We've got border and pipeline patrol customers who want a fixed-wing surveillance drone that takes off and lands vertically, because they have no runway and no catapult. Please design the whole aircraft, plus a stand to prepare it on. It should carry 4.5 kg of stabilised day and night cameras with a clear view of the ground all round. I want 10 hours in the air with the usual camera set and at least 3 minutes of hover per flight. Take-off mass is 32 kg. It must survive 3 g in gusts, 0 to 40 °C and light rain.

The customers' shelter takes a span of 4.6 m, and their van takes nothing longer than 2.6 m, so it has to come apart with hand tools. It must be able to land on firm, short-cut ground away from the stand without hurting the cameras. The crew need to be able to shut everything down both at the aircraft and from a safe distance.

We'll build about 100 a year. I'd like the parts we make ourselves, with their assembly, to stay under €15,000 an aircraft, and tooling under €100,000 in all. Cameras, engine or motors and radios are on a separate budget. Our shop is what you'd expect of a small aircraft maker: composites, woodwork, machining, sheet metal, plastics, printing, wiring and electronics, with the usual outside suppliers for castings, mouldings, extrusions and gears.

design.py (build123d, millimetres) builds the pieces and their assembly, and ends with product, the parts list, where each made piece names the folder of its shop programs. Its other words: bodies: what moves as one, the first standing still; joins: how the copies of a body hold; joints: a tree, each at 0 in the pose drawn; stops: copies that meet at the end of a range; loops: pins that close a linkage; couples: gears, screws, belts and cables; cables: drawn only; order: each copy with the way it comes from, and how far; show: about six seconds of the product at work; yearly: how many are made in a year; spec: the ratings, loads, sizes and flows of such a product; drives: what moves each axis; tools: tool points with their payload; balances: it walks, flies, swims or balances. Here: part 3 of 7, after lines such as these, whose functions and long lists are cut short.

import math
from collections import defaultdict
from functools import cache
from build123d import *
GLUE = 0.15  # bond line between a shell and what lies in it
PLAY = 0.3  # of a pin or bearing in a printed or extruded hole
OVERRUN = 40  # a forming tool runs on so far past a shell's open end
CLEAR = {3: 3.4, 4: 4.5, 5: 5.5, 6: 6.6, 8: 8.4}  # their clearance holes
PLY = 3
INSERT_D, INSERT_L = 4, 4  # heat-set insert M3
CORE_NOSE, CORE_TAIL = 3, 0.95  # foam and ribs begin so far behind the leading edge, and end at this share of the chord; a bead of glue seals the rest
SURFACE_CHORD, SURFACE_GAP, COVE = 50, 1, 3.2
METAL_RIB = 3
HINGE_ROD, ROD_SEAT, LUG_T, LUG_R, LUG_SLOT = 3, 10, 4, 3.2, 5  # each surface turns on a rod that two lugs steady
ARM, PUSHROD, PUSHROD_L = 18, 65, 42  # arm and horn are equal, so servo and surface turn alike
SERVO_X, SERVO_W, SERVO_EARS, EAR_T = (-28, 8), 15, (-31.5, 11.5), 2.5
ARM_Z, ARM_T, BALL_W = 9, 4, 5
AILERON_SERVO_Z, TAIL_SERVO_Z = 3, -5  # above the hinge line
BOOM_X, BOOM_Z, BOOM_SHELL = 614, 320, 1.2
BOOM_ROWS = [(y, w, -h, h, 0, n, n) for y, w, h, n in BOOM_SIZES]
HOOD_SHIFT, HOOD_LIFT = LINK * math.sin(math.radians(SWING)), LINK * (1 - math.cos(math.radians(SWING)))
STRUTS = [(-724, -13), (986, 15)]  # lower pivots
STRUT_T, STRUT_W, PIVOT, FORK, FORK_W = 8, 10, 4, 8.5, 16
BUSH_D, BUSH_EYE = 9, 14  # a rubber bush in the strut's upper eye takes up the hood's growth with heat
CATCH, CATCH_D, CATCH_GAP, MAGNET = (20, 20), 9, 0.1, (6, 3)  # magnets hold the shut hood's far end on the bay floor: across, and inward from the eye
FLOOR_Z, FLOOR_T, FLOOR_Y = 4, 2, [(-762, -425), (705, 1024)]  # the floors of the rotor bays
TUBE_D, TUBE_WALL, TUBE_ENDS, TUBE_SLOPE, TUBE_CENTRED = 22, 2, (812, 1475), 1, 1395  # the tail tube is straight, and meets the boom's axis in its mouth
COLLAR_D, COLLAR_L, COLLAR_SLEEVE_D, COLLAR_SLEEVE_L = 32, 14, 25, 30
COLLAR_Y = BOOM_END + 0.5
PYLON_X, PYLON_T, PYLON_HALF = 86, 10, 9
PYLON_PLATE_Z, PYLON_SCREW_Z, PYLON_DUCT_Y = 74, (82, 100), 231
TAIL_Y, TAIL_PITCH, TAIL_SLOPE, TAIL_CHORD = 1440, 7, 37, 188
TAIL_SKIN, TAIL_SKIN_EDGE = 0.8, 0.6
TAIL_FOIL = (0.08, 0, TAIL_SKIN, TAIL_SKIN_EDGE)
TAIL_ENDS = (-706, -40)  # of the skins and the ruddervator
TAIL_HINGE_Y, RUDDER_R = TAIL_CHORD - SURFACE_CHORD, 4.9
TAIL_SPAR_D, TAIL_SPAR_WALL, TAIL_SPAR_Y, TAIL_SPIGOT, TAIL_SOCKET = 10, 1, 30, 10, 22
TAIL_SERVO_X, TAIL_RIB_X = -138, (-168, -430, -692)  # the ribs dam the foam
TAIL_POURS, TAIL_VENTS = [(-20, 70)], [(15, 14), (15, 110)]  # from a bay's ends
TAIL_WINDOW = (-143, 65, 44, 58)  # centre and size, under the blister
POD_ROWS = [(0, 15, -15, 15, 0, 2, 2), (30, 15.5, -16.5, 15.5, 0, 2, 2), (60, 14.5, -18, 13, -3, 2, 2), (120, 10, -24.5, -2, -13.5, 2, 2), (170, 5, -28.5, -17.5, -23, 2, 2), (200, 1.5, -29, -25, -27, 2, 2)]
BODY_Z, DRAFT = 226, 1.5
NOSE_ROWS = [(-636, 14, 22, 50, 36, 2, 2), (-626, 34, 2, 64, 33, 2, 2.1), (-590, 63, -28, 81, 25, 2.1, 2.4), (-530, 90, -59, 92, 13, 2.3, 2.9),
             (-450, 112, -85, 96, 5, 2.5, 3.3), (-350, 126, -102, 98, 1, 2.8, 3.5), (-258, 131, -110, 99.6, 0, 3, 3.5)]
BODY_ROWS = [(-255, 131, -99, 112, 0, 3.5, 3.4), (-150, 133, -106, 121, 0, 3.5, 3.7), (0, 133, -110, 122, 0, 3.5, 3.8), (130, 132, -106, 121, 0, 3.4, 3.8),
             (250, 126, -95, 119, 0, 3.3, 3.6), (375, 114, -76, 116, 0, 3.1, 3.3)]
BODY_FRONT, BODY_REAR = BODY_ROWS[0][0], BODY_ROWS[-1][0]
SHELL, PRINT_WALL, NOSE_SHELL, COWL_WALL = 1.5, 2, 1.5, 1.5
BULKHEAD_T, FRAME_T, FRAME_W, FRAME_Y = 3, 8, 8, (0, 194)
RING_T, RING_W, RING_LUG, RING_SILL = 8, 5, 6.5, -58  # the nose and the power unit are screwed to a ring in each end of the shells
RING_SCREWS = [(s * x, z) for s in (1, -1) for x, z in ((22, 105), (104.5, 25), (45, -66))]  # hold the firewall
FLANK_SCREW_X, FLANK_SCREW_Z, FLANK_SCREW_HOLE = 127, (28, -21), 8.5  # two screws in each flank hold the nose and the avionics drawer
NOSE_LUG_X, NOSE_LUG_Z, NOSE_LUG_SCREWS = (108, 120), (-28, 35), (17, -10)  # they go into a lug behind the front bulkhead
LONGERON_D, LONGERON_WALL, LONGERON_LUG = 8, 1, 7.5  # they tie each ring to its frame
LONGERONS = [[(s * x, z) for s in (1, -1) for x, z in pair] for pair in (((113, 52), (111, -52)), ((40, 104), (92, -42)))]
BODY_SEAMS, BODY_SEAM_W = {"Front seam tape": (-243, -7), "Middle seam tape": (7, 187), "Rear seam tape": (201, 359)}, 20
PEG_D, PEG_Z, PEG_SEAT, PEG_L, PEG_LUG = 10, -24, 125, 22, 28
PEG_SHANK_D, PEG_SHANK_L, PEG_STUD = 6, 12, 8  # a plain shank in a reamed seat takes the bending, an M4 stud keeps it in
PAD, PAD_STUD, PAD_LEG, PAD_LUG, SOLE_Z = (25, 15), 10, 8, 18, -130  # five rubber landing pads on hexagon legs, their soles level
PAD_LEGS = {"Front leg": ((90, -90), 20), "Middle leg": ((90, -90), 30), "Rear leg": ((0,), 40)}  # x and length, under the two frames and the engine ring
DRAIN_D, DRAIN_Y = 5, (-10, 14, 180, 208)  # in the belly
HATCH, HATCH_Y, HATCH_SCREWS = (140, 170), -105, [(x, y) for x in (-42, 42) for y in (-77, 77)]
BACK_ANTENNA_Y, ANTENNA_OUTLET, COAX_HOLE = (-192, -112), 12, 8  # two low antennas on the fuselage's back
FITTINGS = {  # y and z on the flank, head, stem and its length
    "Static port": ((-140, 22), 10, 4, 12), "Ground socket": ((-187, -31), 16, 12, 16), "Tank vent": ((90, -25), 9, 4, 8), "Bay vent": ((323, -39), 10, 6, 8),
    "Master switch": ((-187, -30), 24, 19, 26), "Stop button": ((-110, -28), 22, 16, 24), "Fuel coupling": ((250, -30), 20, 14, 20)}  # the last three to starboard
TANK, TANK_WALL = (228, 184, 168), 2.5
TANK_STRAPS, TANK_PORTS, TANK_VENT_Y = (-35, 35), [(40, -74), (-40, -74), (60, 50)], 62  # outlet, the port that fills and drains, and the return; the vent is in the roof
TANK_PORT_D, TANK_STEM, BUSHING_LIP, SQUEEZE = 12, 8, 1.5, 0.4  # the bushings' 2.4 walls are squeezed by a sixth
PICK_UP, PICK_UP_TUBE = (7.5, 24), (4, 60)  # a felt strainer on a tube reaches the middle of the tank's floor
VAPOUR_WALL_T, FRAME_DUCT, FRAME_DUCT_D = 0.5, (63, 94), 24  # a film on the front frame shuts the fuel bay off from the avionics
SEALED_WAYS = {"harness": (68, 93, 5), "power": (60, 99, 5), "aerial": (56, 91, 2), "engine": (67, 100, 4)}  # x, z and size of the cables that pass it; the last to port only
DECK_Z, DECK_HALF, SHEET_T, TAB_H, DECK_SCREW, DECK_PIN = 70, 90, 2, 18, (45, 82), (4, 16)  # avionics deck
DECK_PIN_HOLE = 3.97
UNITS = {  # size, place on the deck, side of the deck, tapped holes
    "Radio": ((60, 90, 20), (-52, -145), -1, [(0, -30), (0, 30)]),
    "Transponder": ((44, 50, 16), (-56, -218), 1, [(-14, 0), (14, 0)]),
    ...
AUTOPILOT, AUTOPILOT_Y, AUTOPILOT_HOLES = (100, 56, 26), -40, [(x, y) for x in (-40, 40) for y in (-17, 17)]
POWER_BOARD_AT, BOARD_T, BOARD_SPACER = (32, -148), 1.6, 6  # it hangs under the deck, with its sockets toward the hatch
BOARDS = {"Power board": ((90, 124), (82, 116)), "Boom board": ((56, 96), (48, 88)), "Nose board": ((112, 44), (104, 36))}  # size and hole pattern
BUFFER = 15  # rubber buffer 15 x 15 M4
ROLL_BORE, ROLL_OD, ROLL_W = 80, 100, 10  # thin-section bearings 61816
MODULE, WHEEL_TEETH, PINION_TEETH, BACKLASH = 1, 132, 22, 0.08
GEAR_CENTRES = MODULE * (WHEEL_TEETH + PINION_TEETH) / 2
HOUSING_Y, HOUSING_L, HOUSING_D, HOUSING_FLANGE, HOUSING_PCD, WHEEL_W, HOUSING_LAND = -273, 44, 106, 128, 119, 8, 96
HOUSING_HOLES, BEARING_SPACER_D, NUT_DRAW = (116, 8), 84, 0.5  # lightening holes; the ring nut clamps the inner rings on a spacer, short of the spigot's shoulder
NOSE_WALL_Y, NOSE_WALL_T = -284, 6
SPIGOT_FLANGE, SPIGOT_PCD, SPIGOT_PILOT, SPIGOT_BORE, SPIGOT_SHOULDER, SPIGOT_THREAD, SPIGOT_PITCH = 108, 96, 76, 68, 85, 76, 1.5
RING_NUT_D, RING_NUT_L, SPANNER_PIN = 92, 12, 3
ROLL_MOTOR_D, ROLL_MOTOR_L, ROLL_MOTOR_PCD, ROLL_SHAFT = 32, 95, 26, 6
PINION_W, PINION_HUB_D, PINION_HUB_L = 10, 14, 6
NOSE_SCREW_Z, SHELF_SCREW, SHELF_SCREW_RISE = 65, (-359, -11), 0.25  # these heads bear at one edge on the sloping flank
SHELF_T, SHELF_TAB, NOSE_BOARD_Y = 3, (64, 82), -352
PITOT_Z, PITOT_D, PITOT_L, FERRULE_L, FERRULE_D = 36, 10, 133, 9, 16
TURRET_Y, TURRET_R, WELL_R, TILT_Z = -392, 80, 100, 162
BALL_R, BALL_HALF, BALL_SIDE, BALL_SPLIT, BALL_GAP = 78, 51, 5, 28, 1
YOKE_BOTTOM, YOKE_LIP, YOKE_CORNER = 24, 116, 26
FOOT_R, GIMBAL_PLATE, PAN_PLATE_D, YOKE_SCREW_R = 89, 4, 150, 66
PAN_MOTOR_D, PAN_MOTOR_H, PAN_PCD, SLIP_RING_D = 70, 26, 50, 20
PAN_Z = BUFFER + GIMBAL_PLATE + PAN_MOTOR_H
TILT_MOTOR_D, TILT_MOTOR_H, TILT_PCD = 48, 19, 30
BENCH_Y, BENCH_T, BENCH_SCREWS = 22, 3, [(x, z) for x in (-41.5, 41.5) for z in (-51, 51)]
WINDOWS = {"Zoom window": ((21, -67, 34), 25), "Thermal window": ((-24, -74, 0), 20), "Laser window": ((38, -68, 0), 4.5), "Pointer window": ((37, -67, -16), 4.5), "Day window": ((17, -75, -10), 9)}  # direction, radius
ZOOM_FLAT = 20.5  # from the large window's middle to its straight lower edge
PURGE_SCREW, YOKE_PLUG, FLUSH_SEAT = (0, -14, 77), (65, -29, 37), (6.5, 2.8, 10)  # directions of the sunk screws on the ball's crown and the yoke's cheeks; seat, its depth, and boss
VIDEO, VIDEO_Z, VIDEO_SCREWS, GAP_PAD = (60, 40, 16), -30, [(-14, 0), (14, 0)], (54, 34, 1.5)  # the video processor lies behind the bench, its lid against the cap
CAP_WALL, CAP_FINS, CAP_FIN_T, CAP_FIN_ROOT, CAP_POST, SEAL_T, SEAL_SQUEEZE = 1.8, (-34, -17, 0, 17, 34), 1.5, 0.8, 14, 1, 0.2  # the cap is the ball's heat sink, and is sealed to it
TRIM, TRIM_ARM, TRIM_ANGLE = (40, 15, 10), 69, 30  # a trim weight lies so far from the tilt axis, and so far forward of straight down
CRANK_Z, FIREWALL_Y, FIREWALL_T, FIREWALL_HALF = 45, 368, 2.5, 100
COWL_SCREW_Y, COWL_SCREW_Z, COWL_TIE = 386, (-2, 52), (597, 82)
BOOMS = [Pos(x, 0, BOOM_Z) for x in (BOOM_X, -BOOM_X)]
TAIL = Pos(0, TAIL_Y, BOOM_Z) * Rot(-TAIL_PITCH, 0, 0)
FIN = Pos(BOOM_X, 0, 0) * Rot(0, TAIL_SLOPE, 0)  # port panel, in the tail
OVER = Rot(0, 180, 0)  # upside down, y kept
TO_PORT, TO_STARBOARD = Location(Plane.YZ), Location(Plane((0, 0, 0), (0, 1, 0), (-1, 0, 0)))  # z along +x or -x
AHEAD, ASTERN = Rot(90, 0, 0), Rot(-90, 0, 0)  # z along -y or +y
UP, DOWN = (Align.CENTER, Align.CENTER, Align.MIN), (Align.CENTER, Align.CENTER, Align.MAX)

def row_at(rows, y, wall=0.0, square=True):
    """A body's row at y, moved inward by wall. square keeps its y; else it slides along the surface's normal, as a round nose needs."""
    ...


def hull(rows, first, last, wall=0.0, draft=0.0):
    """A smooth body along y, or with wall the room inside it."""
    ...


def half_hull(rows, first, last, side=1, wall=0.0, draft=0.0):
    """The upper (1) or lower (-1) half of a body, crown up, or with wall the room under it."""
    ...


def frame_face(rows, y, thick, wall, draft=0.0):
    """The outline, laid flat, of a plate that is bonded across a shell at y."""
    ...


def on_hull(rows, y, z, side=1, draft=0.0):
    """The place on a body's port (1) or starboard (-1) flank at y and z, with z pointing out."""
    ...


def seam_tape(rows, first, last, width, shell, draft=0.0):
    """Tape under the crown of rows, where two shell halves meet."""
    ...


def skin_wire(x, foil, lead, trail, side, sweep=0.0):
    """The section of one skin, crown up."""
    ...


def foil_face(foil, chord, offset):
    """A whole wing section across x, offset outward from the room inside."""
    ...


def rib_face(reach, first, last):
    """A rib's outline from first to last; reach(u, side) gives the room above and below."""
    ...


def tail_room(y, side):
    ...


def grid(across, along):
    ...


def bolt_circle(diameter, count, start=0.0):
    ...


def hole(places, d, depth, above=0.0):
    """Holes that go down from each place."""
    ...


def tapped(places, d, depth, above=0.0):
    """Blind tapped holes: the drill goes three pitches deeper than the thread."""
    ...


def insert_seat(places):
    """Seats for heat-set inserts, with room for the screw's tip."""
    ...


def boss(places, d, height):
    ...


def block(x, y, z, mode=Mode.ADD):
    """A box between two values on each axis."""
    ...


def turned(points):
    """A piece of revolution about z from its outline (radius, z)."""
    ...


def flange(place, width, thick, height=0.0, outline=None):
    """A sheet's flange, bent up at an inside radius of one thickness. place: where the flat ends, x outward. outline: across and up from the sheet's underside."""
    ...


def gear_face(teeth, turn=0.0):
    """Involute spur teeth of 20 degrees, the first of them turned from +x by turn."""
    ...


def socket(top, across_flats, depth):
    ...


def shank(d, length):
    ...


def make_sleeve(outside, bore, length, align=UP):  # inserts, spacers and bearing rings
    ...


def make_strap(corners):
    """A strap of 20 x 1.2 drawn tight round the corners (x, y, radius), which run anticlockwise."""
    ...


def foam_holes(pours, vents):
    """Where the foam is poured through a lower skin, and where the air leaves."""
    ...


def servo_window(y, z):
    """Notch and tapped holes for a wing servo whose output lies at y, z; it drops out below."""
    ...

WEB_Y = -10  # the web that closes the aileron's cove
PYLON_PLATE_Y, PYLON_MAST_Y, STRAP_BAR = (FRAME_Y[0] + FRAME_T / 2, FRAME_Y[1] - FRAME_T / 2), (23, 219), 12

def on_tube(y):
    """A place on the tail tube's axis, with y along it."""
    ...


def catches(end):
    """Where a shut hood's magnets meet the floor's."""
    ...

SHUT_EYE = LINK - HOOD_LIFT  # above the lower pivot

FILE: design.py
@cache
def make_fork(end, on_hood):
    """The fork for one eye of a strut, bonded to the hood, to the boom's floor or to the tail tube. The hood's has two feet with magnets."""
    inward, up = 1 - 2 * end, 1 if on_hood else -1
    y, z = (STRUTS[end][0] - inward * HOOD_SHIFT, STRUTS[end][1] + SHUT_EYE) if on_hood else STRUTS[end]
    reach = 22 if end and not on_hood else 45
    with BuildPart() as fork:
        with BuildSketch(Plane.YZ):
            Circle(5)
            Polygon((-5 * inward, 0), (5 * inward, 0), (16 * inward, up * reach), (-5 * inward, up * reach), align=None)
        extrude(amount=FORK_W / 2, both=True)
        if on_hood:
            feet = [(x, at - y, FLOOR_Z + FLOOR_T + CATCH_GAP - z) for x, at in catches(end)]
            boss(feet, CATCH_D, reach)
            bridge = (max(feet[0][2] + 14, BUSH_EYE / 2 + 1), reach)
            block((-CATCH[0], CATCH[0]), (inward * (CATCH[1] - 2), inward * (CATCH[1] + 2)), bridge)
            block((-2, 2), (0, inward * CATCH[1]), bridge)
            hole([Pos(foot) * OVER for foot in feet], MAGNET[0] + 0.2, MAGNET[1])
        eye = (BUSH_EYE if on_hood else STRUT_W) / 2 + 0.6
        block((-FORK / 2, FORK / 2), (-20, 20), (-eye, eye), Mode.SUBTRACT)
        hole([Pos(FORK_W / 2, 0, 0) * TO_PORT], PIVOT + PLAY, FORK_W)
        if end and not on_hood:
            hole([Pos(0, -y, -z) * on_tube(y - 30) * AHEAD], TUBE_D + 2 * GLUE, 60)
        else:
            add(hull(BOOM_ROWS, y - 26, y + 26, BOOM_SHELL + GLUE).moved(Pos(0, -y, -z)), mode=Mode.INTERSECT)
    return fork.part


# ---------------------------------------------------------------- Tail

TAIL_SKIN_Y = TAIL_HINGE_Y - COVE
TAIL_WEB_Y = TAIL_HINGE_Y + WEB_Y
TAIL_BAY = (TAIL_ENDS[0] + TAIL_SPIGOT + 1, TAIL_ENDS[1] - TAIL_SPIGOT - 1)
TAIL_SPAR_ENDS = (TAIL_ENDS[0] + TAIL_SPIGOT - TAIL_SOCKET, TAIL_ENDS[1] - TAIL_SPIGOT + TAIL_SOCKET)
TAIL_BAYS = list(zip(TAIL_RIB_X, TAIL_RIB_X[1:]))
POD = BOOMS[0] * on_tube(COLLAR_Y + COLLAR_L)


@cache
def make_tail_skin(hand=0):
    """An upper skin (0), or the lower skin of the port (1) or starboard (-1) panel with its servo window."""
    half = (TAIL_ENDS[1] - TAIL_ENDS[0]) / 2
    with BuildPart() as skin:
        extrude(Face(skin_wire(-half, TAIL_FOIL, 0, TAIL_CHORD, 1)), 2 * half, dir=(1, 0, 0))
        split(bisect_by=Plane.ZX.offset(TAIL_SKIN_Y), keep=Keep.BOTTOM)
        if hand:
            with BuildSketch():
                with Locations((hand * (sum(TAIL_ENDS) / 2 - TAIL_WINDOW[0]), TAIL_WINDOW[1])):
                    RectangleRounded(*TAIL_WINDOW[2:], 4)
            extrude(amount=20, mode=Mode.SUBTRACT)
            foam_holes(*([(hand * (sum(TAIL_ENDS) / 2 - bay[end] - x), y) for bay in TAIL_BAYS for x, y in holes] for end, holes in enumerate((TAIL_POURS, TAIL_VENTS))))
    return skin.part


@cache
def make_tail_spar():
    return make_sleeve(TAIL_SPAR_D, TAIL_SPAR_D - 2 * TAIL_SPAR_WALL, TAIL_SPAR_ENDS[1] - TAIL_SPAR_ENDS[0])


@cache
def make_tail_rib(for_servo):
    with BuildPart() as rib:
        with BuildSketch():
            add(rib_face(tail_room, CORE_NOSE, TAIL_WEB_Y - PLY / 2))
            if for_servo:
                with Locations((TAIL_HINGE_Y - PUSHROD + sum(SERVO_X) / 2, TAIL_SERVO_Z)):
                    RectangleRounded(52, 10, 3)
                servo_window(TAIL_HINGE_Y - PUSHROD, TAIL_SERVO_Z)
            with Locations((TAIL_SPAR_Y, 0)):
                Circle(TAIL_SPAR_D / 2 + 0.1, mode=Mode.SUBTRACT)
        extrude(amount=(METAL_RIB if for_servo else PLY) / 2, both=True)
    return rib.part


@cache
def make_tail_web():
    with BuildPart() as web:
        Box(TAIL_BAY[1] - TAIL_BAY[0], 2 * (tail_room(TAIL_WEB_Y + PLY / 2, 1) - GLUE), PLY)
    return web.part


@cache
def make_tail_core():
    """Foam, poured between two ribs as in the wing"""
    with BuildPart() as core:
        with BuildSketch():
            add(rib_face(tail_room, CORE_NOSE, TAIL_WEB_Y - PLY / 2))
            with Locations((TAIL_SPAR_Y, 0)):
                Circle(TAIL_SPAR_D / 2 + 0.05, mode=Mode.SUBTRACT)
        extrude(amount=(TAIL_RIB_X[0] - TAIL_RIB_X[1] - PLY) / 2, both=True)
    return core.part


def tail_end(place, end, reach):
    """A length of tail section that runs on from one end of the skins, with a spigot inside them."""
    way, x = 2 * end - 1, TAIL_ENDS[end]
    extrude(foil_face(TAIL_FOIL, TAIL_CHORD, TAIL_SKIN).moved(place * Pos(x + way * 0.2, 0, 0)), reach, dir=way * place.x_axis.direction)
    extrude(rib_face(tail_room, 3, TAIL_WEB_Y + PLY / 2).moved(place * Pos(x - way * TAIL_SPIGOT, 0, 0) * TO_PORT), TAIL_SPIGOT + 1, dir=way * place.x_axis.direction)


def tail_sockets(place, end, pocket):
    """In such an end: the spar's socket, the hinge rod's hole and a pocket."""
    way, x, facing = 2 * end - 1, TAIL_ENDS[end], (TO_PORT, TO_STARBOARD)[end]
    hole([place * Pos(x - way * TAIL_SPIGOT, TAIL_SPAR_Y, 0) * facing], TAIL_SPAR_D + 0.2, TAIL_SOCKET)
    hole([place * Pos(x, TAIL_HINGE_Y, 0) * facing], HINGE_ROD + PLAY, ROD_SEAT + 0.5)
    extrude(rib_face(lambda y, side: tail_room(y, side) - 1.2, 39, 124).moved(place * Pos(x - way * TAIL_SPIGOT, 0, 0) * TO_PORT), pocket, dir=way * place.x_axis.direction, mode=Mode.SUBTRACT)


APEX = Pos(0, 0, BOOM_X * math.tan(math.radians(TAIL_SLOPE)))


def make_apex():
    with BuildPart() as apex:
        tail_end(APEX.inverse() * FIN, 0, 80)
        tail_sockets(APEX.inverse() * FIN, 0, 90)
        split(bisect_by=Plane.YZ, keep=Keep.TOP)
        mirror(about=Plane.YZ)
    return apex.part


@cache
def make_tail_root(hand):
    panel = POD.inverse() * TAIL * FIN
    with BuildPart() as root:
        add(hull(POD_ROWS, POD_ROWS[0][0], POD_ROWS[-1][0]))
        tail_end(panel, 1, -TAIL_ENDS[1])
        tail_sockets(panel, 1, 46)
        for d, depth in ((COLLAR_SLEEVE_D + 0.2, COLLAR_SLEEVE_L + 0.5), (TUBE_D + 0.3, TUBE_ENDS[1] - COLLAR_Y - COLLAR_L + 1), (16, 76)):
            hole([AHEAD], d, depth)
        if hand < 0:
            mirror(about=Plane.YZ, mode=Mode.REPLACE)
    return root.part


COLLAR_BORE = TUBE_D + 0.2


@cache
def make_collar():
    with BuildPart() as collar:
        r, end = COLLAR_D / 2, COLLAR_L + COLLAR_SLEEVE_L
        turned([(COLLAR_BORE / 2 + 0.6, 0), (r - 1.5, 0), (r, 1.5), (r, COLLAR_L - 1), (r - 1, COLLAR_L), (COLLAR_SLEEVE_D / 2, COLLAR_L), (COLLAR_SLEEVE_D / 2, end - 0.5),
                (COLLAR_SLEEVE_D / 2 - 0.5, end), (COLLAR_BORE / 2, end), (COLLAR_BORE / 2, 0.6)])
        hole([Pos(0, r, COLLAR_L / 2) * ASTERN], 4, 7)
    return collar.part

BLISTER_ROWS = [(10, 10, -1, 7, 0, 3, 3), (26, 23, -1, 16, 0, 3.5, 3.5), (42, 27, -1, 20, 0, 4, 4), (92, 27, -1, 20, 0, 4, 4), (110, 24, -1, 15, 0, 3.5, 3.5), (126, 17, -1, 7, 0, 3, 3)]


@cache
def make_servo_blister(hand):
    """Crown up; the arm comes out through its slot."""
    with BuildPart() as blister:
        add(half_hull(BLISTER_ROWS, BLISTER_ROWS[0][0], BLISTER_ROWS[-1][0]))
        add(half_hull(BLISTER_ROWS, BLISTER_ROWS[0][0] + 6, BLISTER_ROWS[-1][0] - 6, 1, 1.2), mode=Mode.SUBTRACT)
        extrude(foil_face(TAIL_FOIL, TAIL_CHORD, TAIL_SKIN + GLUE), 40, both=True, mode=Mode.SUBTRACT)
        with BuildSketch(Plane.XY.offset(11)):
            with Locations((hand * (TAIL_WINDOW[0] - TAIL_SERVO_X - ARM_Z - ARM_T - 1.5), TAIL_HINGE_Y - PUSHROD + 9)):
                RectangleRounded(15, 50, 4)
        extrude(amount=20, mode=Mode.SUBTRACT)
    return blister.part


# ---------------------------------------------------------------- Fuselage

def body_tool(side):
    return half_hull(BODY_ROWS, BODY_FRONT - OVERRUN, BODY_REAR + OVERRUN, side, SHELL, DRAFT)


def fitting_place(name, side=1):
    return on_hull(BODY_ROWS, *FITTINGS[name][0], side, DRAFT)


FITTING_SIDES = {"Static port": (1, -1), "Ground socket": (1,), "Tank vent": (1,), "Bay vent": (1,), "Master switch": (-1,), "Stop button": (-1,), "Fuel coupling": (-1,)}
PYLON_SLOT_Y, PYLON_SLOT_W = (17, 243), PYLON_T + 2 * GLUE
RING_Y = (BODY_FRONT + BULKHEAD_T + RING_T / 2, FIREWALL_Y - RING_T / 2)
PAD_Y = (*FRAME_Y, RING_Y[1])
FLANK_SEATS = [Pos(s * FLANK_SCREW_X, z, 0) * way for s, way in ((1, TO_PORT), (-1, TO_STARBOARD)) for z in FLANK_SCREW_Z]  # in the front ring's plane


def shell_windows(side):
    """What is routed out of the upper (1) or lower (-1) shell."""
    if side < 0:
        return {"hatch": Pos(0, HATCH_Y) * RectangleRounded(*HATCH, 15)}
    slot = SlotOverall(PYLON_SLOT_Y[1] - PYLON_SLOT_Y[0], PYLON_SLOT_W, 90)
    return {"port pylon slot": Pos(PYLON_X, sum(PYLON_SLOT_Y) / 2) * slot, "starboard pylon slot": Pos(-PYLON_X, sum(PYLON_SLOT_Y) / 2) * slot}


def make_body_shell(side):
    """The upper (1) or lower (-1) shell, crown up."""
    turn, windows = Location() if side > 0 else OVER, shell_windows(side)
    with BuildPart() as shell:
        add(half_hull(BODY_ROWS, BODY_FRONT, BODY_REAR, side, 0, DRAFT))
        add(body_tool(side), mode=Mode.SUBTRACT)
        for window in windows.values():
            extrude(window, 130, mode=Mode.SUBTRACT)
        for name, ((_, z), _, stem, _) in FITTINGS.items():
            if z * side > 0:
                hole([turn * fitting_place(name, s) for s in FITTING_SIDES[name]], stem + 0.2, 4, 2)
        hole([turn * Pos(0, RING_Y[0], 0) * AHEAD * seat for seat in FLANK_SEATS if seat.position.Y * side > 0], FLANK_SCREW_HOLE, 1, 6)
        if side < 0:
            hole([Pos(s * 140, y, -PEG_Z) * way for y in FRAME_Y for s, way in ((1, TO_PORT), (-1, TO_STARBOARD))], PEG_D + 1, 22)
            hole([(x, y, 120) for y, (across, _) in zip(PAD_Y, PAD_LEGS.values()) for x in across], PAD_LEG + 3, 60)
            hole([(0, y, 120) for y in DRAIN_Y], DRAIN_D, 40)
        else:
            hole([(0, y - ANTENNA_OUTLET, 130) for y in BACK_ANTENNA_Y], COAX_HOLE, 30)
    return shell.part


def on_back(y):
    """The place on the fuselage's crown at y, with z pointing out and x aft."""
    before, top, after = (row_at(BODY_ROWS, y + step)[3] for step in (-0.5, 0, 0.5))
    return Pos(0, y, top) * Rot(math.degrees(math.atan(after - before)), 0, 0) * Rot(0, 0, 90)


BODY_SIDE_ROWS = [(y, top, -half, half, 0, n, n) for y, half, _, top, _, _, n in BODY_ROWS]  # lying on its side


@cache
def make_body_tape(name):
    return seam_tape(BODY_SIDE_ROWS, *BODY_SEAMS[name], BODY_SEAM_W, SHELL, DRAFT)


def belly_z(x, y):
    _, half, bottom, _, _, n, _ = row_at(BODY_ROWS, y)
    return bottom * (1 - (abs(x) / (half + math.tan(math.radians(DRAFT)) * bottom)) ** n) ** (1 / n)


HATCH_SEATS = [Pos(x, y, belly_z(x, HATCH_Y + y) + 0.8) * OVER for x, y in HATCH_SCREWS]  # from the hatch's middle
HATCH_BOSS = 4


def belly(outer, inner):
    """The layer of the belly between two depths, round the hatch."""
    first, last = HATCH_Y - HATCH[1] / 2 - 20, HATCH_Y + HATCH[1] / 2 + 20
    return (hull(BODY_ROWS, first, last, outer, DRAFT) - hull(BODY_ROWS, first - 5, last + 5, inner, DRAFT)).moved(Pos(0, -HATCH_Y, 0))


def make_hatch():
    with BuildPart() as hatch:
        add(belly(0, SHELL - 0.1))
        with BuildSketch():
            RectangleRounded(HATCH[0] - 1.2, HATCH[1] - 1.2, 14.4)
        extrude(amount=-130, mode=Mode.INTERSECT)
        boss([seat * OVER for seat in HATCH_SEATS], 9, HATCH_BOSS)
        hole(HATCH_SEATS, 6.5, 0, 2)
        hole(HATCH_SEATS, CLEAR[3], HATCH_BOSS)
    return hatch.part


def make_hatch_frame():
    with BuildPart() as frame:
        add(belly(SHELL + GLUE, SHELL + 4.5))
        with BuildSketch():
            RectangleRounded(HATCH[0] + 20, HATCH[1] + 20, 25)
            RectangleRounded(HATCH[0] - 12, HATCH[1] - 12, 10, mode=Mode.SUBTRACT)
        extrude(amount=-130, mode=Mode.INTERSECT)
        boss([seat * OVER * Pos(0, 0, 1.8) for seat in HATCH_SEATS], 14, 10)
        hole(HATCH_SEATS, 9.8, HATCH_BOSS, 2)
        insert_seat([seat * Pos(0, 0, -HATCH_BOSS) for seat in HATCH_SEATS])
    return frame.part


DECK_SCREWS = [(s * DECK_SCREW[0], DECK_SCREW[1]) for s in (1, -1)]
HOUSING_SCREWS = bolt_circle(HOUSING_PCD, 6)
LUG_SCREWS = [(s * sum(NOSE_LUG_X) / 2, z) for s in (1, -1) for z in NOSE_LUG_SCREWS]


def make_front_bulkhead():
    with BuildPart() as bulkhead:
        with BuildSketch():
            add(frame_face(BODY_ROWS, BODY_FRONT + BULKHEAD_T / 2, BULKHEAD_T, SHELL + PLAY, DRAFT))
            Circle(HOUSING_D / 2 + 0.1, mode=Mode.SUBTRACT)
            for x, z, d in ((86, 3, 36), (78, 56, 42), (74, -52, 42)):
                with Locations((x, z), (-x, z)):
                    Circle(d / 2, mode=Mode.SUBTRACT)
        extrude(amount=BULKHEAD_T / 2, both=True)
        hole([(x, z, BULKHEAD_T / 2) for x, z in HOUSING_SCREWS + LUG_SCREWS], CLEAR[4], BULKHEAD_T)
        hole([(x, z, BULKHEAD_T / 2) for x, z in DECK_SCREWS], 3, BULKHEAD_T)
    return bulkhead.part


@cache
def make_nose_lug():
    """Screwed behind the front bulkhead, it slides into the front ring."""
    width, length = NOSE_LUG_X[1] - NOSE_LUG_X[0], NOSE_LUG_Z[1] - NOSE_LUG_Z[0]
    with BuildPart() as lug:
        with BuildSketch():
            with Locations((0, sum(NOSE_LUG_Z) / 2)):
                RectangleRounded(width, length, 2)
        extrude(amount=RING_T / 2, both=True)
        hole([(0, z, RING_T / 2) for z in NOSE_LUG_SCREWS], 4, RING_T)
        hole([Pos(width / 2, z, 0) * TO_PORT for z in FLANK_SCREW_Z], 4, width)
    return lug.part


def pad_seats(row):
    """Where the landing pads' legs bear on a frame or on the engine ring, in its plane; z points down."""
    across, length = list(PAD_LEGS.values())[row]
    return [Pos(x, SOLE_Z + PAD[1] + length, 0) * AHEAD for x in across]


def pad_notches(row):
    with Locations(*[seat * ASTERN for seat in pad_seats(row)]):
        Rectangle(2 * PAD_LEG, 20, align=(Align.CENTER, Align.MAX), mode=Mode.SUBTRACT)


def make_ring(rear):
    """The front ring takes the nose's lugs. The engine ring closes the notches beside the firewall's tabs, and stands on the rear landing pad."""
    with BuildSketch() as window:
        add(frame_face(BODY_ROWS, RING_Y[rear], RING_T, SHELL + RING_W, DRAFT))
        with Locations(*LONGERONS[rear]):
            Circle(LONGERON_LUG + 1, mode=Mode.SUBTRACT)
        if rear:
            split(bisect_by=Plane.ZX.offset(RING_SILL))
            with Locations(*RING_SCREWS):
                Circle(RING_LUG, mode=Mode.SUBTRACT)
            with Locations(*[(s * (TAB_NOTCH_X + 17), z) for s in (1, -1) for z in COWL_SCREW_Z]):
                RectangleRounded(40, COWL_TAB + 2 * FIREWALL_T + 6, 3, mode=Mode.SUBTRACT)
        else:
            Rectangle(2 * NOSE_LUG_X[1] + 0.2, 300, mode=Mode.INTERSECT)
    with BuildPart() as band:
        with BuildSketch():
            add(frame_face(BODY_ROWS, RING_Y[rear], RING_T, SHELL, DRAFT))
            add(window.sketch, mode=Mode.SUBTRACT)
            if rear:
                pad_notches(2)
            else:
                with Locations(*[seat.position + seat.z_axis.direction * 5 for seat in FLANK_SEATS]):
                    Rectangle(10, FLANK_SCREW_HOLE, mode=Mode.SUBTRACT)
        extrude(amount=RING_T / 2, both=True)
        hole([(x, z, RING_T / 2) for x, z in LONGERONS[rear]], LONGERON_D + 0.2, RING_T)
        if rear:
            hole([(x, z, RING_T / 2) for x, z in RING_SCREWS], 4, RING_T)
            tapped(pad_seats(2), 5, PAD_TAPPED)
        else:
            hole(FLANK_SEATS, CLEAR[4], FLANK_SCREW_X - NOSE_LUG_X[1])
    return band.part


LONGERON_Y = ((RING_Y[0] - RING_T / 2, FRAME_Y[0] + FRAME_T / 2), (FRAME_Y[1] - FRAME_T / 2, RING_Y[1] + RING_T / 2))


@cache
def make_longeron(rear):
    return make_sleeve(LONGERON_D, LONGERON_D - 2 * LONGERON_WALL, LONGERON_Y[rear][1] - LONGERON_Y[rear][0])


PEG_SEATS = [Pos(PEG_SEAT, PEG_Z, 0) * TO_PORT, Pos(-PEG_SEAT, PEG_Z, 0) * TO_STARBOARD]
FRAME_DUCTS = [(s * FRAME_DUCT[0], FRAME_DUCT[1]) for s in (1, -1)]
PEG_TAPPED, PAD_TAPPED = PEG_STUD + 1, PAD_STUD + 1.5


def peg_notches():
    with Locations((PEG_SEAT + 10, PEG_Z), (-PEG_SEAT - 10, PEG_Z)):
        Rectangle(20, PEG_D + 0.6, mode=Mode.SUBTRACT)


def make_frame(rear):
    """A main frame: the pylon plates are screwed to it, and the cradle pegs and landing pads into it."""
    with BuildSketch() as window:
        add(frame_face(BODY_ROWS, FRAME_Y[rear], FRAME_T, SHELL + FRAME_W, DRAFT))
        split(bisect_by=Plane.ZX.offset(DECK_Z + 4 * rear), keep=Keep.BOTTOM)
        with Locations((0, DECK_Z)):
            RectangleRounded(44, 44, 10, mode=Mode.SUBTRACT)  # stops the tank
        with Locations((PEG_SEAT, PEG_Z), (-PEG_SEAT, PEG_Z)):
            SlotOverall(2 * PEG_LUG, 24, mode=Mode.SUBTRACT)
        with Locations(*[seat * ASTERN for seat in pad_seats(rear)]):
            SlotOverall(2 * PAD_LUG, 16, 90, mode=Mode.SUBTRACT)
        for x, z in LONGERONS[rear]:
            with Locations(Pos(x, z) * Rot(0, 0, math.degrees(math.atan2(z, x))) * Pos(15, 0)):
                if z < DECK_Z:
                    SlotCenterToCenter(30, 2 * LONGERON_LUG, mode=Mode.SUBTRACT)
        with Locations((0, 96)):
            RectangleRounded(70, 26, 12)
        with Locations(*FRAME_DUCTS):
            Circle(FRAME_DUCT_D / 2)
    with BuildPart() as frame:
        with BuildSketch():
            add(frame_face(BODY_ROWS, FRAME_Y[rear], FRAME_T, SHELL, DRAFT))
            add(window.sketch, mode=Mode.SUBTRACT)
            peg_notches()
            pad_notches(rear)
        extrude(amount=FRAME_T / 2, both=True)
        hole([(s * PYLON_X, z, FRAME_T / 2) for s in (1, -1) for z in PYLON_SCREW_Z], CLEAR[4], FRAME_T)
        if not rear:
            hole([(x, z, FRAME_T / 2) for x, z in DECK_SCREWS], DECK_PIN_HOLE, FRAME_T)
        hole([(x, z, FRAME_T / 2) for x, z in LONGERONS[rear]], LONGERON_D + 0.2, FRAME_T)
        hole(PEG_SEATS, PEG_SHANK_D, PEG_SHANK_L + 1.5)
        tapped(PEG_SEATS, 4, PEG_SHANK_L + PEG_TAPPED)
        tapped(pad_seats(rear), 5, PAD_TAPPED)
    return frame.part


def make_vapour_wall():
    """Bonded to the front frame's rear face, round the pylon plates."""
    with BuildPart() as wall:
        with BuildSketch():
            add(frame_face(BODY_ROWS, FRAME_Y[0], FRAME_T, SHELL + 1, DRAFT))
            with Locations(*[(s * PYLON_X, PYLON_PLATE_Z - 1) for s in (1, -1)]):
                Rectangle(PYLON_T + 1, 60, align=(Align.CENTER, Align.MIN), mode=Mode.SUBTRACT)
            with Locations(*FRAME_DUCTS):
                Circle(FRAME_DUCT_D / 2, mode=Mode.SUBTRACT)
            peg_notches()
        extrude(amount=VAPOUR_WALL_T / 2, both=True)
    return wall.part


def make_cable_seal(hand):
    """Sealant that fills the port (1) or starboard (-1) duct of the front frame, round its cables."""
    with BuildPart() as seal:
        Cylinder(FRAME_DUCT_D / 2 - 0.05, FRAME_T)
        for x, z, d in list(SEALED_WAYS.values())[:4 if hand > 0 else 3]:
            hole([(hand * (x - FRAME_DUCT[0]), z - FRAME_DUCT[1], FRAME_T / 2)], d, FRAME_T)
    return seal.part


PEG_RELIEF, PEG_HEAD_D, PEG_HEAD_L = 1.5, 14, 3
PEG_KEY, PEG_KEY_L, PEG_PILOT_L = 5, 4, 6  # socket for a hexagon key


@cache
def make_peg():
    with BuildPart() as peg:
        neck, r, step = PEG_L - 1, PEG_SHANK_D / 2 - 0.015, -PEG_SHANK_L
        turned([*shank(4, PEG_SHANK_L + PEG_STUD), (2, step - PEG_RELIEF), (1.5, step - PEG_RELIEF), (1.5, step), (r - 0.4, step), (r, step + 0.4), (r, 0),
                (PEG_D / 2, 0), (PEG_D / 2, neck), (PEG_HEAD_D / 2, neck), (PEG_HEAD_D / 2, neck + PEG_HEAD_L), (0, neck + PEG_HEAD_L)])
        socket(neck + PEG_HEAD_L, PEG_KEY, PEG_KEY_L)
        hole([(0, 0, neck + PEG_HEAD_L)], PEG_KEY, PEG_PILOT_L)
    return peg.part


DECK_Y = (BODY_FRONT + BULKHEAD_T, FRAME_Y[0] - FRAME_T / 2)


def on_deck(name):
    _, (x, y), side, _ = UNITS[name]
    return Pos(x, y, SHEET_T) if side > 0 else Pos(x, y, 0) * OVER


POWER_BOARD_SCREWS = [(POWER_BOARD_AT[0] + x, POWER_BOARD_AT[1] + y) for x, y in grid(*BOARDS["Power board"][1])]


def make_avionics_deck():
    first, last = DECK_Y[0] + 2 * SHEET_T, DECK_Y[1] - 2 * SHEET_T
    with BuildPart() as deck:
        with BuildSketch():
            with Locations((0, (first + last) / 2)):
                RectangleRounded(2 * DECK_HALF, last - first - 6, 6)
                Rectangle(120, last - first)
            for at, size in (((32, -109), (64, 34)), ((0, AUTOPILOT_Y), (56, 48)), ((-70, -42), (28, 60)), ((70, -42), (28, 60))):
                with Locations(at):
                    RectangleRounded(*size, 8, mode=Mode.SUBTRACT)
        extrude(amount=SHEET_T)
        for y, turn, d in ((first, -90, CLEAR[3]), (last, 90, DECK_PIN[0] + PLAY)):
            place = Pos(0, y, 0) * Rot(0, 0, turn)
            flange(place, 120, SHEET_T, TAB_H)
            hole([place * Pos(2 * SHEET_T, x, z - DECK_Z) * TO_PORT for x, z in DECK_SCREWS], d, SHEET_T)
        for name, unit in UNITS.items():
            hole([Pos(*tuple((on_deck(name) * Pos(x, y, 0)).position)[:2], SHEET_T) for x, y in unit[3]], CLEAR[3], SHEET_T)
        hole([(x, AUTOPILOT_Y + y, SHEET_T) for x, y in AUTOPILOT_HOLES], CLEAR[4], SHEET_T)
        hole([(x, y, SHEET_T) for x, y in POWER_BOARD_SCREWS], CLEAR[3], SHEET_T)
    return deck.part


TANK_R = (16, 45, 12)  # upper and lower edges along it, and round its ends
TANK_Z = PYLON_PLATE_Z - TANK[2] / 2


def tank_body(wall=0.0):
    with BuildPart() as body:
        Box(*(size - 2 * wall for size in TANK))
        for k, r in ((-1, TANK_R[0]), (0, TANK_R[1])):
            fillet(body.edges().filter_by(Axis.Y).group_by(Axis.Z)[k], r - wall)
        fillet(body.faces().filter_by(Axis.Y).edges(), TANK_R[2] - wall)
    return body.part


TANK_SEATS = [Pos(x, TANK[1] / 2, z - TANK_Z) * ASTERN for x, z in TANK_PORTS] + [Pos(0, TANK_VENT_Y, TANK[2] / 2)]


def make_tank():
    with BuildPart() as tank:
        add(tank_body())
        add(tank_body(TANK_WALL), mode=Mode.SUBTRACT)
        hole(TANK_SEATS, TANK_PORT_D, 6)
    return tank.part


@cache
def make_tank_bushing():
    r, bore = TANK_PORT_D / 2, TANK_STEM / 2 - SQUEEZE
    with BuildPart() as bushing:
        turned([(bore, -TANK_WALL - 2), (r - 0.4, -TANK_WALL - 2), (r + 1, -TANK_WALL - 0.2), (r, -TANK_WALL - 0.2), (r, 0), (r + 2, 0), (r + 2, BUSHING_LIP), (bore, BUSHING_LIP)])
    return bushing.part


@cache
def make_tank_fitting():
    r, barb = TANK_STEM / 2, -BUSHING_LIP - TANK_WALL - 2
    with BuildPart() as outlet:
        turned([(1.2, barb - 3), (r - 0.6, barb - 3), (r + 0.4, barb), (r, barb), (r, 0), (7, 0), (7, 1.5), (2, 1.5), (2, 10.5), (1.2, 10.5)])
    return outlet.part


def make_pick_up():
    (d, length), (tube, reach) = PICK_UP, PICK_UP_TUBE
    with BuildPart() as outlet:
        add(make_tank_fitting())
        turned([(1.2, 0), (tube / 2, 0), (tube / 2, -reach), (d / 2, -reach), (d / 2, -reach - length), (1.2, -reach - length)])
    return outlet.part


@cache
def make_tank_strap():
    (x, _, z), (upper, lower, _) = (size / 2 for size in TANK), TANK_R
    side = [(x - lower, lower - z, lower), (x - upper, z - upper, upper), (PYLON_X + PYLON_T / 2, z + STRAP_BAR, 0.05)]
    return make_strap(side + [(-x, y, r) for x, y, r in side[::-1]])


# ---------------------------------------------------------------- Nose

WELL_Z, WELL_H = 57, 70
NOSE_TIP, NOSE_REAR = NOSE_ROWS[0][0], NOSE_ROWS[-1][0]
NOSE_SEATS = [on_hull(NOSE_ROWS, NOSE_WALL_Y + NOSE_WALL_T / 2, NOSE_SCREW_Z, side) for side in (1, -1)]
SHELF_SEATS = [Location(Plane(at.position, z_dir=(at.z_axis.direction.X, at.z_axis.direction.Y, 0))) for at in (on_hull(NOSE_ROWS, *SHELF_SCREW, side) for side in (1, -1))]
FERRULE_SHANK, FERRULE_BORE, PITOT_BOSS_D, PITOT_BOSS_FOOT = (12, 24), PITOT_D + 0.1, 18, 4
PITOT_SEAT = Pos(0, NOSE_TIP, PITOT_Z) * AHEAD


@cache
def nose_room():
    return hull(NOSE_ROWS, NOSE_TIP, NOSE_REAR + OVERRUN, NOSE_SHELL)


def make_nose_cone():
    with BuildPart() as cone:
        add(hull(NOSE_ROWS, NOSE_TIP, NOSE_REAR))
        add(nose_room(), mode=Mode.SUBTRACT)
        hole([(0, TURRET_Y, WELL_Z)], 2 * WELL_R, 0, WELL_H)
        hole([PITOT_SEAT], FERRULE_SHANK[0] + 0.2, 4)
        hole(NOSE_SEATS + SHELF_SEATS, CLEAR[3], 4, 1)
    return cone.part


def make_pitot_boss():
    """Bonded into the nose's tip, it steadies the ferrule"""
    with BuildPart() as part:
        add(hull(NOSE_ROWS, NOSE_TIP, NOSE_TIP + PITOT_BOSS_FOOT, NOSE_SHELL + GLUE))
        boss([PITOT_SEAT * Pos(0, 0, -FERRULE_SHANK[1])], PITOT_BOSS_D, FERRULE_SHANK[1] - PITOT_BOSS_FOOT)
        hole([PITOT_SEAT], FERRULE_SHANK[0] + PLAY, FERRULE_SHANK[1])
    return part.part


SPIGOT_SCREWS = bolt_circle(SPIGOT_PCD, 6, 30)
ROLL_MOTOR_SCREWS = bolt_circle(ROLL_MOTOR_PCD, 4, 45)
SHELF_BOLTS = [(s * sum(SHELF_TAB) / 2, SHELF_SCREW[1]) for s in (1, -1)]


def make_nose_bulkhead():
    y = NOSE_WALL_Y + NOSE_WALL_T / 2
    with BuildSketch() as windows:
        add(frame_face(NOSE_ROWS, y, NOSE_WALL_T, NOSE_SHELL + 8))
        Circle(SPIGOT_FLANGE / 2 + 1, mode=Mode.SUBTRACT)
        for at, size in (((0, SHELF_SCREW[1]), (300, 16)), ((0, -GEAR_CENTRES), (36, 70)), ((0, 80), (12, 70))):
            with Locations(at):
                Rectangle(*size, mode=Mode.SUBTRACT)
        with Locations(*[(seat.position.X, seat.position.Z) for seat in NOSE_SEATS]):
            Circle(18, mode=Mode.SUBTRACT)
    with BuildPart() as bulkhead:
        with BuildSketch():
            add(frame_face(NOSE_ROWS, y, NOSE_WALL_T, NOSE_SHELL))
            add(windows.sketch, mode=Mode.SUBTRACT)
            Circle(SPIGOT_PILOT / 2 + 0.1, mode=Mode.SUBTRACT)
        extrude(amount=NOSE_WALL_T / 2, both=True)
        for places, d in ((SPIGOT_SCREWS, CLEAR[4]), ([(0, -GEAR_CENTRES)], 14), ([(x, z - GEAR_CENTRES) for x, z in ROLL_MOTOR_SCREWS], CLEAR[3]), (SHELF_BOLTS, 4)):
            hole([(x, z, NOSE_WALL_T / 2) for x, z in places], d, NOSE_WALL_T)
        tapped([(Pos(0, y, 0) * AHEAD).inverse() * seat * Pos(0, 0, -NOSE_SHELL) for seat in NOSE_SEATS], 3, 7.5, 1)
    return bulkhead.part


FOOT_SCREWS = bolt_circle(2 * FOOT_R, 4, 45)
NOSE_BOARD_SCREWS = [(x, NOSE_BOARD_Y - TURRET_Y + y) for x, y in grid(*BOARDS["Nose board"][1])]


def make_shelf():
    """The gimbal's shelf, upside down, from the pan axis."""
    t, rear, (inner, outer) = SHELF_T, NOSE_WALL_Y - TURRET_Y - 2 * SHELF_T, SHELF_TAB
    seat, out = SHELF_SEATS[0].position, SHELF_SEATS[0].z_axis.direction
    ears = [Pos(s * seat.X, seat.Y - TURRET_Y, 0) * Rot(0, 0, math.degrees(math.atan2(out.Y, s * out.X))) * Pos(-NOSE_SHELL - 0.45 - 2 * t, 0, 0) for s in (1, -1)]
    with BuildPart() as shelf:
        with BuildSketch():
            ear = [tuple((ears[0] * Pos(x, y * (outer - inner) / 2)).position)[:2] for x, y in ((-4, -1), (0, -1), (0, 1), (-4, 1))]
            side = [(74, -74), *ear, (outer, rear - 4), (outer, rear), (inner, rear), (inner, rear - 4)]
            Polygon(*side, *[(-x, y) for x, y in side[::-1]], align=None)
            for at, size in (((0, -22), (96, 74)), ((0, 82), (90, 22)), ((72, 14), (32, 66)), ((-72, 14), (32, 66))):
                with Locations(at):
                    RectangleRounded(*size, 10, mode=Mode.SUBTRACT)
        extrude(amount=t)
        tabs = [(place, 3) for place in ears] + [(Pos(x, rear, 0) * Rot(0, 0, 90), CLEAR[4]) for x, _ in SHELF_BOLTS]
        for place, d in tabs:
            flange(place, outer - inner, t, TAB_H)
            hole([place * Pos(2 * t, 0, -SHELF_SCREW[1]) * TO_PORT], d, t)
        hole([(x, y, t) for x, y in FOOT_SCREWS], CLEAR[4], t)
        hole([(x, y, t) for x, y in NOSE_BOARD_SCREWS], 3, t)
    return shelf.part


HOUSING_STEP = BODY_FRONT - HOUSING_Y
WHEEL_D = MODULE * (WHEEL_TEETH + 2)


def make_roll_housing():
    """Two bearing seats and the fixed wheel; z runs aft."""
    with BuildPart() as housing:
        seat, land = (ROLL_OD - 0.02) / 2, HOUSING_LAND / 2  # a light press fit, against the land
        turned([(seat + 0.5, 0), (HOUSING_FLANGE / 2, 0), (HOUSING_FLANGE / 2, HOUSING_STEP), (HOUSING_D / 2, HOUSING_STEP), (HOUSING_D / 2, HOUSING_L - 0.5), (HOUSING_D / 2 - 0.5, HOUSING_L),
                (seat + 0.5, HOUSING_L), (seat, HOUSING_L - 0.5), (seat, HOUSING_L - ROLL_W), (land, HOUSING_L - ROLL_W), (land, ROLL_W), (seat, ROLL_W), (seat, 0.5)])
        with BuildSketch():
            add(gear_face(WHEEL_TEETH))
            Circle(HOUSING_D / 2, mode=Mode.SUBTRACT)
        extrude(amount=WHEEL_W)
        tapped([(x, y, HOUSING_STEP) for x, y in HOUSING_SCREWS], 4, 7)
        hole([(x, y, HOUSING_STEP) for start in (20, 40) for x, y in bolt_circle(HOUSING_HOLES[0], 6, start)], HOUSING_HOLES[1], HOUSING_STEP)
    return housing.part


SPIGOT_Y, SPIGOT_T, SPIGOT_RELIEF = NOSE_WALL_Y + NOSE_WALL_T, 4, 3
SPIGOT_SEAT = (HOUSING_Y - SPIGOT_Y, HOUSING_Y + HOUSING_L - NUT_DRAW - SPIGOT_Y)
SPIGOT_L = SPIGOT_SEAT[1] + NUT_DRAW + RING_NUT_L + 1
SPACER_BORE = ROLL_BORE + 0.2


def make_spigot():
    with BuildPart() as spigot:
        bore, seat, thread, (first, last) = SPIGOT_BORE / 2, ROLL_BORE / 2 - 0.01, SPIGOT_THREAD / 2, SPIGOT_SEAT
        turned([(bore, -4), (SPIGOT_PILOT / 2 - 0.5, -4), (SPIGOT_PILOT / 2, -3.5), (SPIGOT_PILOT / 2, 0), (SPIGOT_FLANGE / 2, 0), (SPIGOT_FLANGE / 2, SPIGOT_T), (SPIGOT_SHOULDER / 2, SPIGOT_T),
                (SPIGOT_SHOULDER / 2, first), (seat, first), (seat, last - 0.5), (seat - 0.5, last), (thread - 1.2, last), (thread - 1.2, last + SPIGOT_RELIEF), (thread, last + SPIGOT_RELIEF),
                (thread, SPIGOT_L - 1), (thread - 1, SPIGOT_L), (bore, SPIGOT_L)])
        hole([(x, y, SPIGOT_T) for x, y in SPIGOT_SCREWS], 4, SPIGOT_T)
    return spigot.part


def make_bearing_spacer():
    with BuildPart() as spacer:
        bore, length = SPACER_BORE / 2, HOUSING_L - 2 * ROLL_W
        turned([(bore + 0.5, 0), (BEARING_SPACER_D / 2, 0), (BEARING_SPACER_D / 2, length), (bore, length), (bore, 0.5)])
    return spacer.part


RING_NUT_SCREW = Pos(0, RING_NUT_D / 2, RING_NUT_L / 2 + 1) * ASTERN


def make_ring_nut():
    with BuildPart() as nut:
        r = RING_NUT_D / 2
        turned([(SPIGOT_THREAD / 2, 0), (SPIGOT_SHOULDER / 2, 0), (SPIGOT_SHOULDER / 2, 1), (r, 1), (r, RING_NUT_L - 1), (r - 1, RING_NUT_L), (SPIGOT_THREAD / 2, RING_NUT_L)])
        hole([(x, y, RING_NUT_L) for x, y in bolt_circle((SPIGOT_THREAD + RING_NUT_D) / 2, 4, 45)], SPANNER_PIN, 5)  # for a pin spanner
        hole([RING_NUT_SCREW], 4, (RING_NUT_D - SPIGOT_THREAD) / 2 + 1, 1)
    return nut.part


@cache
def make_roll_bearing(outer):
    """The outer ring, or the inner ring with its balls and cage."""
    a, b, c, d = ROLL_BORE / 2, 43.5, 46.5, ROLL_OD / 2
    with BuildPart() as ring:
        if outer:
            turned([(c, 0), (d, 0), (d, ROLL_W), (c, ROLL_W), (c, 7), (c + 1, 5), (c, 3)])
        else:
            turned([(a, 0), (b, 0), (b, 3), (c - 0.04, 3), (c + 0.95, 5), (c - 0.04, 7), (b, 7), (b, ROLL_W), (a, ROLL_W)])
    return ring.part


PINION_Y, SHAFT_FLAT = HOUSING_Y - 1, 2.5
PINION_SCREW = Pos(0, PINION_HUB_D / 2 - 0.5, PINION_W + PINION_HUB_L / 2) * ASTERN


def make_roll_motor():
    with BuildPart() as case:
        r = ROLL_MOTOR_D / 2
        turned([(0, -ROLL_MOTOR_L), (r - 1, -ROLL_MOTOR_L), (r - 1, -40), (r, -40), (r, 0), (6.97, 0), (6.97, 2), (3.03, 2), (3.03, -10), (0, -10)])
        hole([(x, y, 0) for x, y in ROLL_MOTOR_SCREWS], 3, 6)
    return case.part


def make_roll_shaft():
    end = PINION_Y + PINION_W + PINION_HUB_L - NOSE_WALL_Y
    with BuildPart() as shaft:
        turned([(0, -10), (ROLL_SHAFT / 2 - 0.01, -10), (ROLL_SHAFT / 2 - 0.01, end), (0, end)])
        block((-3, 3), (SHAFT_FLAT, 4), (end - 12, end), Mode.SUBTRACT)
    return shaft.part


def make_pinion():
    with BuildPart() as pinion:
        extrude(gear_face(PINION_TEETH), PINION_W, dir=(0, 0, 1))
        Cylinder(PINION_HUB_D / 2, PINION_W + PINION_HUB_L, align=UP)
        Hole(ROLL_SHAFT / 2)
        hole([PINION_SCREW], 3, 4.5, 1)
    return pinion.part


def make_ferrule():
    with BuildPart() as ferrule:
        (d, length), bore = FERRULE_SHANK, FERRULE_BORE / 2
        turned([(bore, -length), (d / 2, -length), (d / 2, 0), (FERRULE_D / 2, 0), (FERRULE_D / 2, FERRULE_L - 3), (FERRULE_D / 2 - 1.5, FERRULE_L), (bore, FERRULE_L)])
    return ferrule.part


def make_pitot():
    with BuildPart() as pitot:
        r = PITOT_D / 2
        turned([(1, -36), (2, -36), (2, -26), (r, -26), (r, PITOT_L - 8), (r - 0.7, PITOT_L - 3), (r - 2.5, PITOT_L), (1, PITOT_L)])
    return pitot.part


# ---------------------------------------------------------------- Gimbal

PAN_SCREWS = bolt_circle(PAN_PCD, 4)
YOKE_SCREWS = [(YOKE_SCREW_R * math.cos(a), YOKE_SCREW_R * math.sin(a)) for a in map(math.radians, (25, -25, 155, -155))]
TILT_SCREWS = bolt_circle(TILT_PCD, 4, 45)
SLIP_RING_SCREWS, SLIP_RING_STUB = bolt_circle(28, 2, 45), 8
CHEEK = BALL_HALF + BALL_GAP


def make_foot_plate():
    with BuildPart() as plate:
        with BuildSketch():
            Circle(PAN_MOTOR_D / 2)
            for turn in (45, 135):
                SlotCenterToCenter(2 * FOOT_R, 16, turn)
        extrude(amount=GIMBAL_PLATE)
        for places, d in (([(0, 0)], SLIP_RING_D + 0.5), (FOOT_SCREWS, CLEAR[4]), (PAN_SCREWS, CLEAR[3]), (SLIP_RING_SCREWS, 3)):
            hole([(x, y, GIMBAL_PLATE) for x, y in places], d, GIMBAL_PLATE)
    return plate.part


def make_pan_plate():
    with BuildPart() as plate:
        with BuildSketch():
            Circle(PAN_PLATE_D / 2)
            with Locations(*bolt_circle(100, 6, 0)):
                Circle(15, mode=Mode.SUBTRACT)
        extrude(amount=GIMBAL_PLATE)
        for places, d in (([(0, 0)], SLIP_RING_STUB + 0.2), (PAN_SCREWS + YOKE_SCREWS, CLEAR[3])):
            hole([(x, y, GIMBAL_PLATE) for x, y in places], d, GIMBAL_PLATE)
    return plate.part

def make_gimbal_motor(diameter, height, bore, screws, rotor):
    """A hollow-shaft motor with its encoder: the stator, or the rotor on it."""
    r, hub, half = diameter / 2, bore / 2 + 2.5, height / 2
    with BuildPart() as part:
        if rotor:
            turned([(bore / 2, 1), (hub, 1), (hub, half), (hub + 3, half), (hub + 3, half + 0.5), (r, half + 0.5), (r, height - 1), (r - 1, height), (bore / 2, height)])
        else:
            turned([(hub + 0.03, 0), (r, 0), (r, half), (hub + 0.03, half)])
        hole([Pos(x, y, height) if rotor else Pos(x, y, 0) * OVER for x, y in screws], 3, 6)
    return part.part


def make_pan_motor(rotor):
    return make_gimbal_motor(PAN_MOTOR_D, PAN_MOTOR_H, SLIP_RING_D + 2, PAN_SCREWS, rotor)


def make_tilt_motor(rotor):
    return make_gimbal_motor(TILT_MOTOR_D, TILT_MOTOR_H, 10, TILT_SCREWS, rotor)


def make_slip_ring(rotor):
    r, top = SLIP_RING_STUB / 2, PAN_Z + GIMBAL_PLATE - BUFFER
    with BuildPart() as part:
        if rotor:
            turned([(0, 12), (r, 12), (r, top), (0, top)])
        else:
            turned([(0, -2), (18, -2), (18, 0), (SLIP_RING_D / 2, 0), (SLIP_RING_D / 2, 26), (r + 0.03, 26), (r + 0.03, 12), (0, 12)])
            hole([(x, y, 0) for x, y in SLIP_RING_SCREWS], CLEAR[3], 2)
    return part.part


def capsule(r, bottom):
    with BuildPart() as body:
        with BuildSketch(Plane.XZ):
            with BuildLine():
                Polyline((0, r), (0, bottom), (r, bottom), (r, 0))
                RadiusArc((r, 0), (0, r), -r)
            make_face()
        revolve()
    return body.part.rotate(Axis.Z, 180)


STATOR_SEAT, TILT_BEARING = CHEEK + TILT_MOTOR_H - BALL_GAP, (15, 17.9, 24, 5)  # bearing 6802
STATOR_SCREW_X = STATOR_SEAT + 3


def on_sphere(direction, r):
    """The place of a sunk screw's seat, with z pointing out."""
    way = Vector(direction).normalized()
    return Location(Plane(way * (r - FLUSH_SEAT[1]), z_dir=way))


def flush_seat(place):
    """A sunk seat with an insert, for a screw on a sealing washer."""
    hole([place], FLUSH_SEAT[0], 0, 2 * FLUSH_SEAT[1])
    insert_seat([place])


def make_yoke(driven):
    """A half of the yoke, from the tilt axis, with the motor's pocket or the bearing's seat."""
    bottom, plate = YOKE_BOTTOM - TILT_Z, PAN_Z + GIMBAL_PLATE - TILT_Z
    with BuildPart() as yoke:
        add(capsule(TURRET_R, bottom))
        add(capsule(TURRET_R - PRINT_WALL, bottom - 1), mode=Mode.SUBTRACT)
        block((CHEEK, CHEEK + 2), (-60, 60), (YOKE_LIP - TILT_Z, 60))
        boss([Pos(CHEEK, 0, 0) * TO_PORT], TILT_MOTOR_D + 6 if driven else TILT_BEARING[2] + 8, 30 if driven else 8)
        for x, y in YOKE_SCREWS[:2]:
            with Locations(Pos(x, y, plate) * Rot(0, 0, math.degrees(math.atan2(y, x))) * Pos(6, 0, 0)):
                Box(22, 10, 9, align=UP)
        plug = on_sphere(YOKE_PLUG, TURRET_R)
        boss([plug * Pos(0, 0, -INSERT_L - 1)], FLUSH_SEAT[2], INSERT_L + FLUSH_SEAT[1])
        add(capsule(TURRET_R, bottom), mode=Mode.INTERSECT)
        flush_seat(plug)  # the printer's powder is blown out here
        split(bisect_by=Plane.YZ.offset(0.1), keep=Keep.TOP)
        with BuildSketch(Plane.XZ):
            with Locations((0, YOKE_LIP - TILT_Z)):
                RectangleRounded(2 * CHEEK, 200, YOKE_CORNER, align=(Align.CENTER, Align.MIN))
        extrude(amount=TURRET_R + 1, both=True, mode=Mode.SUBTRACT)
        insert_seat([Pos(x, y, plate) * OVER for x, y in YOKE_SCREWS[:2]])
        face = Pos(CHEEK, 0, 0) * TO_STARBOARD
        if driven:
            hole([face], TILT_MOTOR_D + 2, STATOR_SEAT - CHEEK)
            hole([face * Pos(x, y, 0) for x, y in TILT_SCREWS], CLEAR[3], 30)
            hole([Pos(STATOR_SCREW_X, y, z) * TO_PORT for y, z in TILT_SCREWS], 6.5, 0, 8)
            hole([Pos(STATOR_SEAT - 13, 0, -TILT_MOTOR_D / 2 + 2)], 9, 8)
            mirror(about=Plane.YZ, mode=Mode.REPLACE)
        else:
            hole([face], TILT_BEARING[2] + PLAY, TILT_BEARING[3])
            hole([face], TILT_BEARING[2] - 3, 9)
    return yoke.part


def window_place(name):
    """Where a window's outer face lies: on the circle in which its rim meets the ball."""
    direction, r = WINDOWS[name]
    way = Vector(direction).normalized()
    return Location(Plane(way * math.sqrt(BALL_R ** 2 - (r * (1.2 if name == "Day window" else 1)) ** 2), Vector(0, 0, 1).cross(way), way))


def window_face(name, extra=0.0):
    r = WINDOWS[name][1] + extra
    with BuildSketch() as pane:
        RectangleRounded(2 * r, 2 * r, 4 + extra) if name == "Day window" else Circle(r)
        if name == "Zoom window":
            split(bisect_by=Plane.ZX.offset(-ZOOM_FLAT - extra))
    return pane.sketch


def make_window(name):
    with BuildPart() as window:
        extrude(window_face(name), -2)
    return window.part


def ball_body(wall=0.0, side=0.0):
    with BuildPart() as body:
        Sphere(BALL_R - wall, rotation=(0, 90, 0))
        Box(2 * (BALL_HALF - side), 2 * BALL_R, 2 * BALL_R, mode=Mode.INTERSECT)
    return body.part.rotate(Axis.X, 180)


CAP_SCREW_Y = BENCH_Y + BENCH_T + 9
TRUNNION_D, TRUNNION_BORE, TRUNNION_FLANGE, LINER_SQUEEZE = 17.5, 10, (21, 2), 0.6
KEY_PLUG_HOLE, TRIM_SEAT, SEAL_WASHER = 6.5, Rot(-TRIM_ANGLE, 0, 0) * Pos(0, 0, -TRIM_ARM), (6, 3.1, 1)
CAP_RIM, CAP_FLOOR = BALL_SPLIT + SEAL_T - SEAL_SQUEEZE, BENCH_Y + BENCH_T + BOARD_SPACER + VIDEO[2] + GAP_PAD[2] - SEAL_SQUEEZE
TRUNNION_L = TRUNNION_FLANGE[1] + BALL_SIDE + BALL_GAP + TILT_BEARING[3]
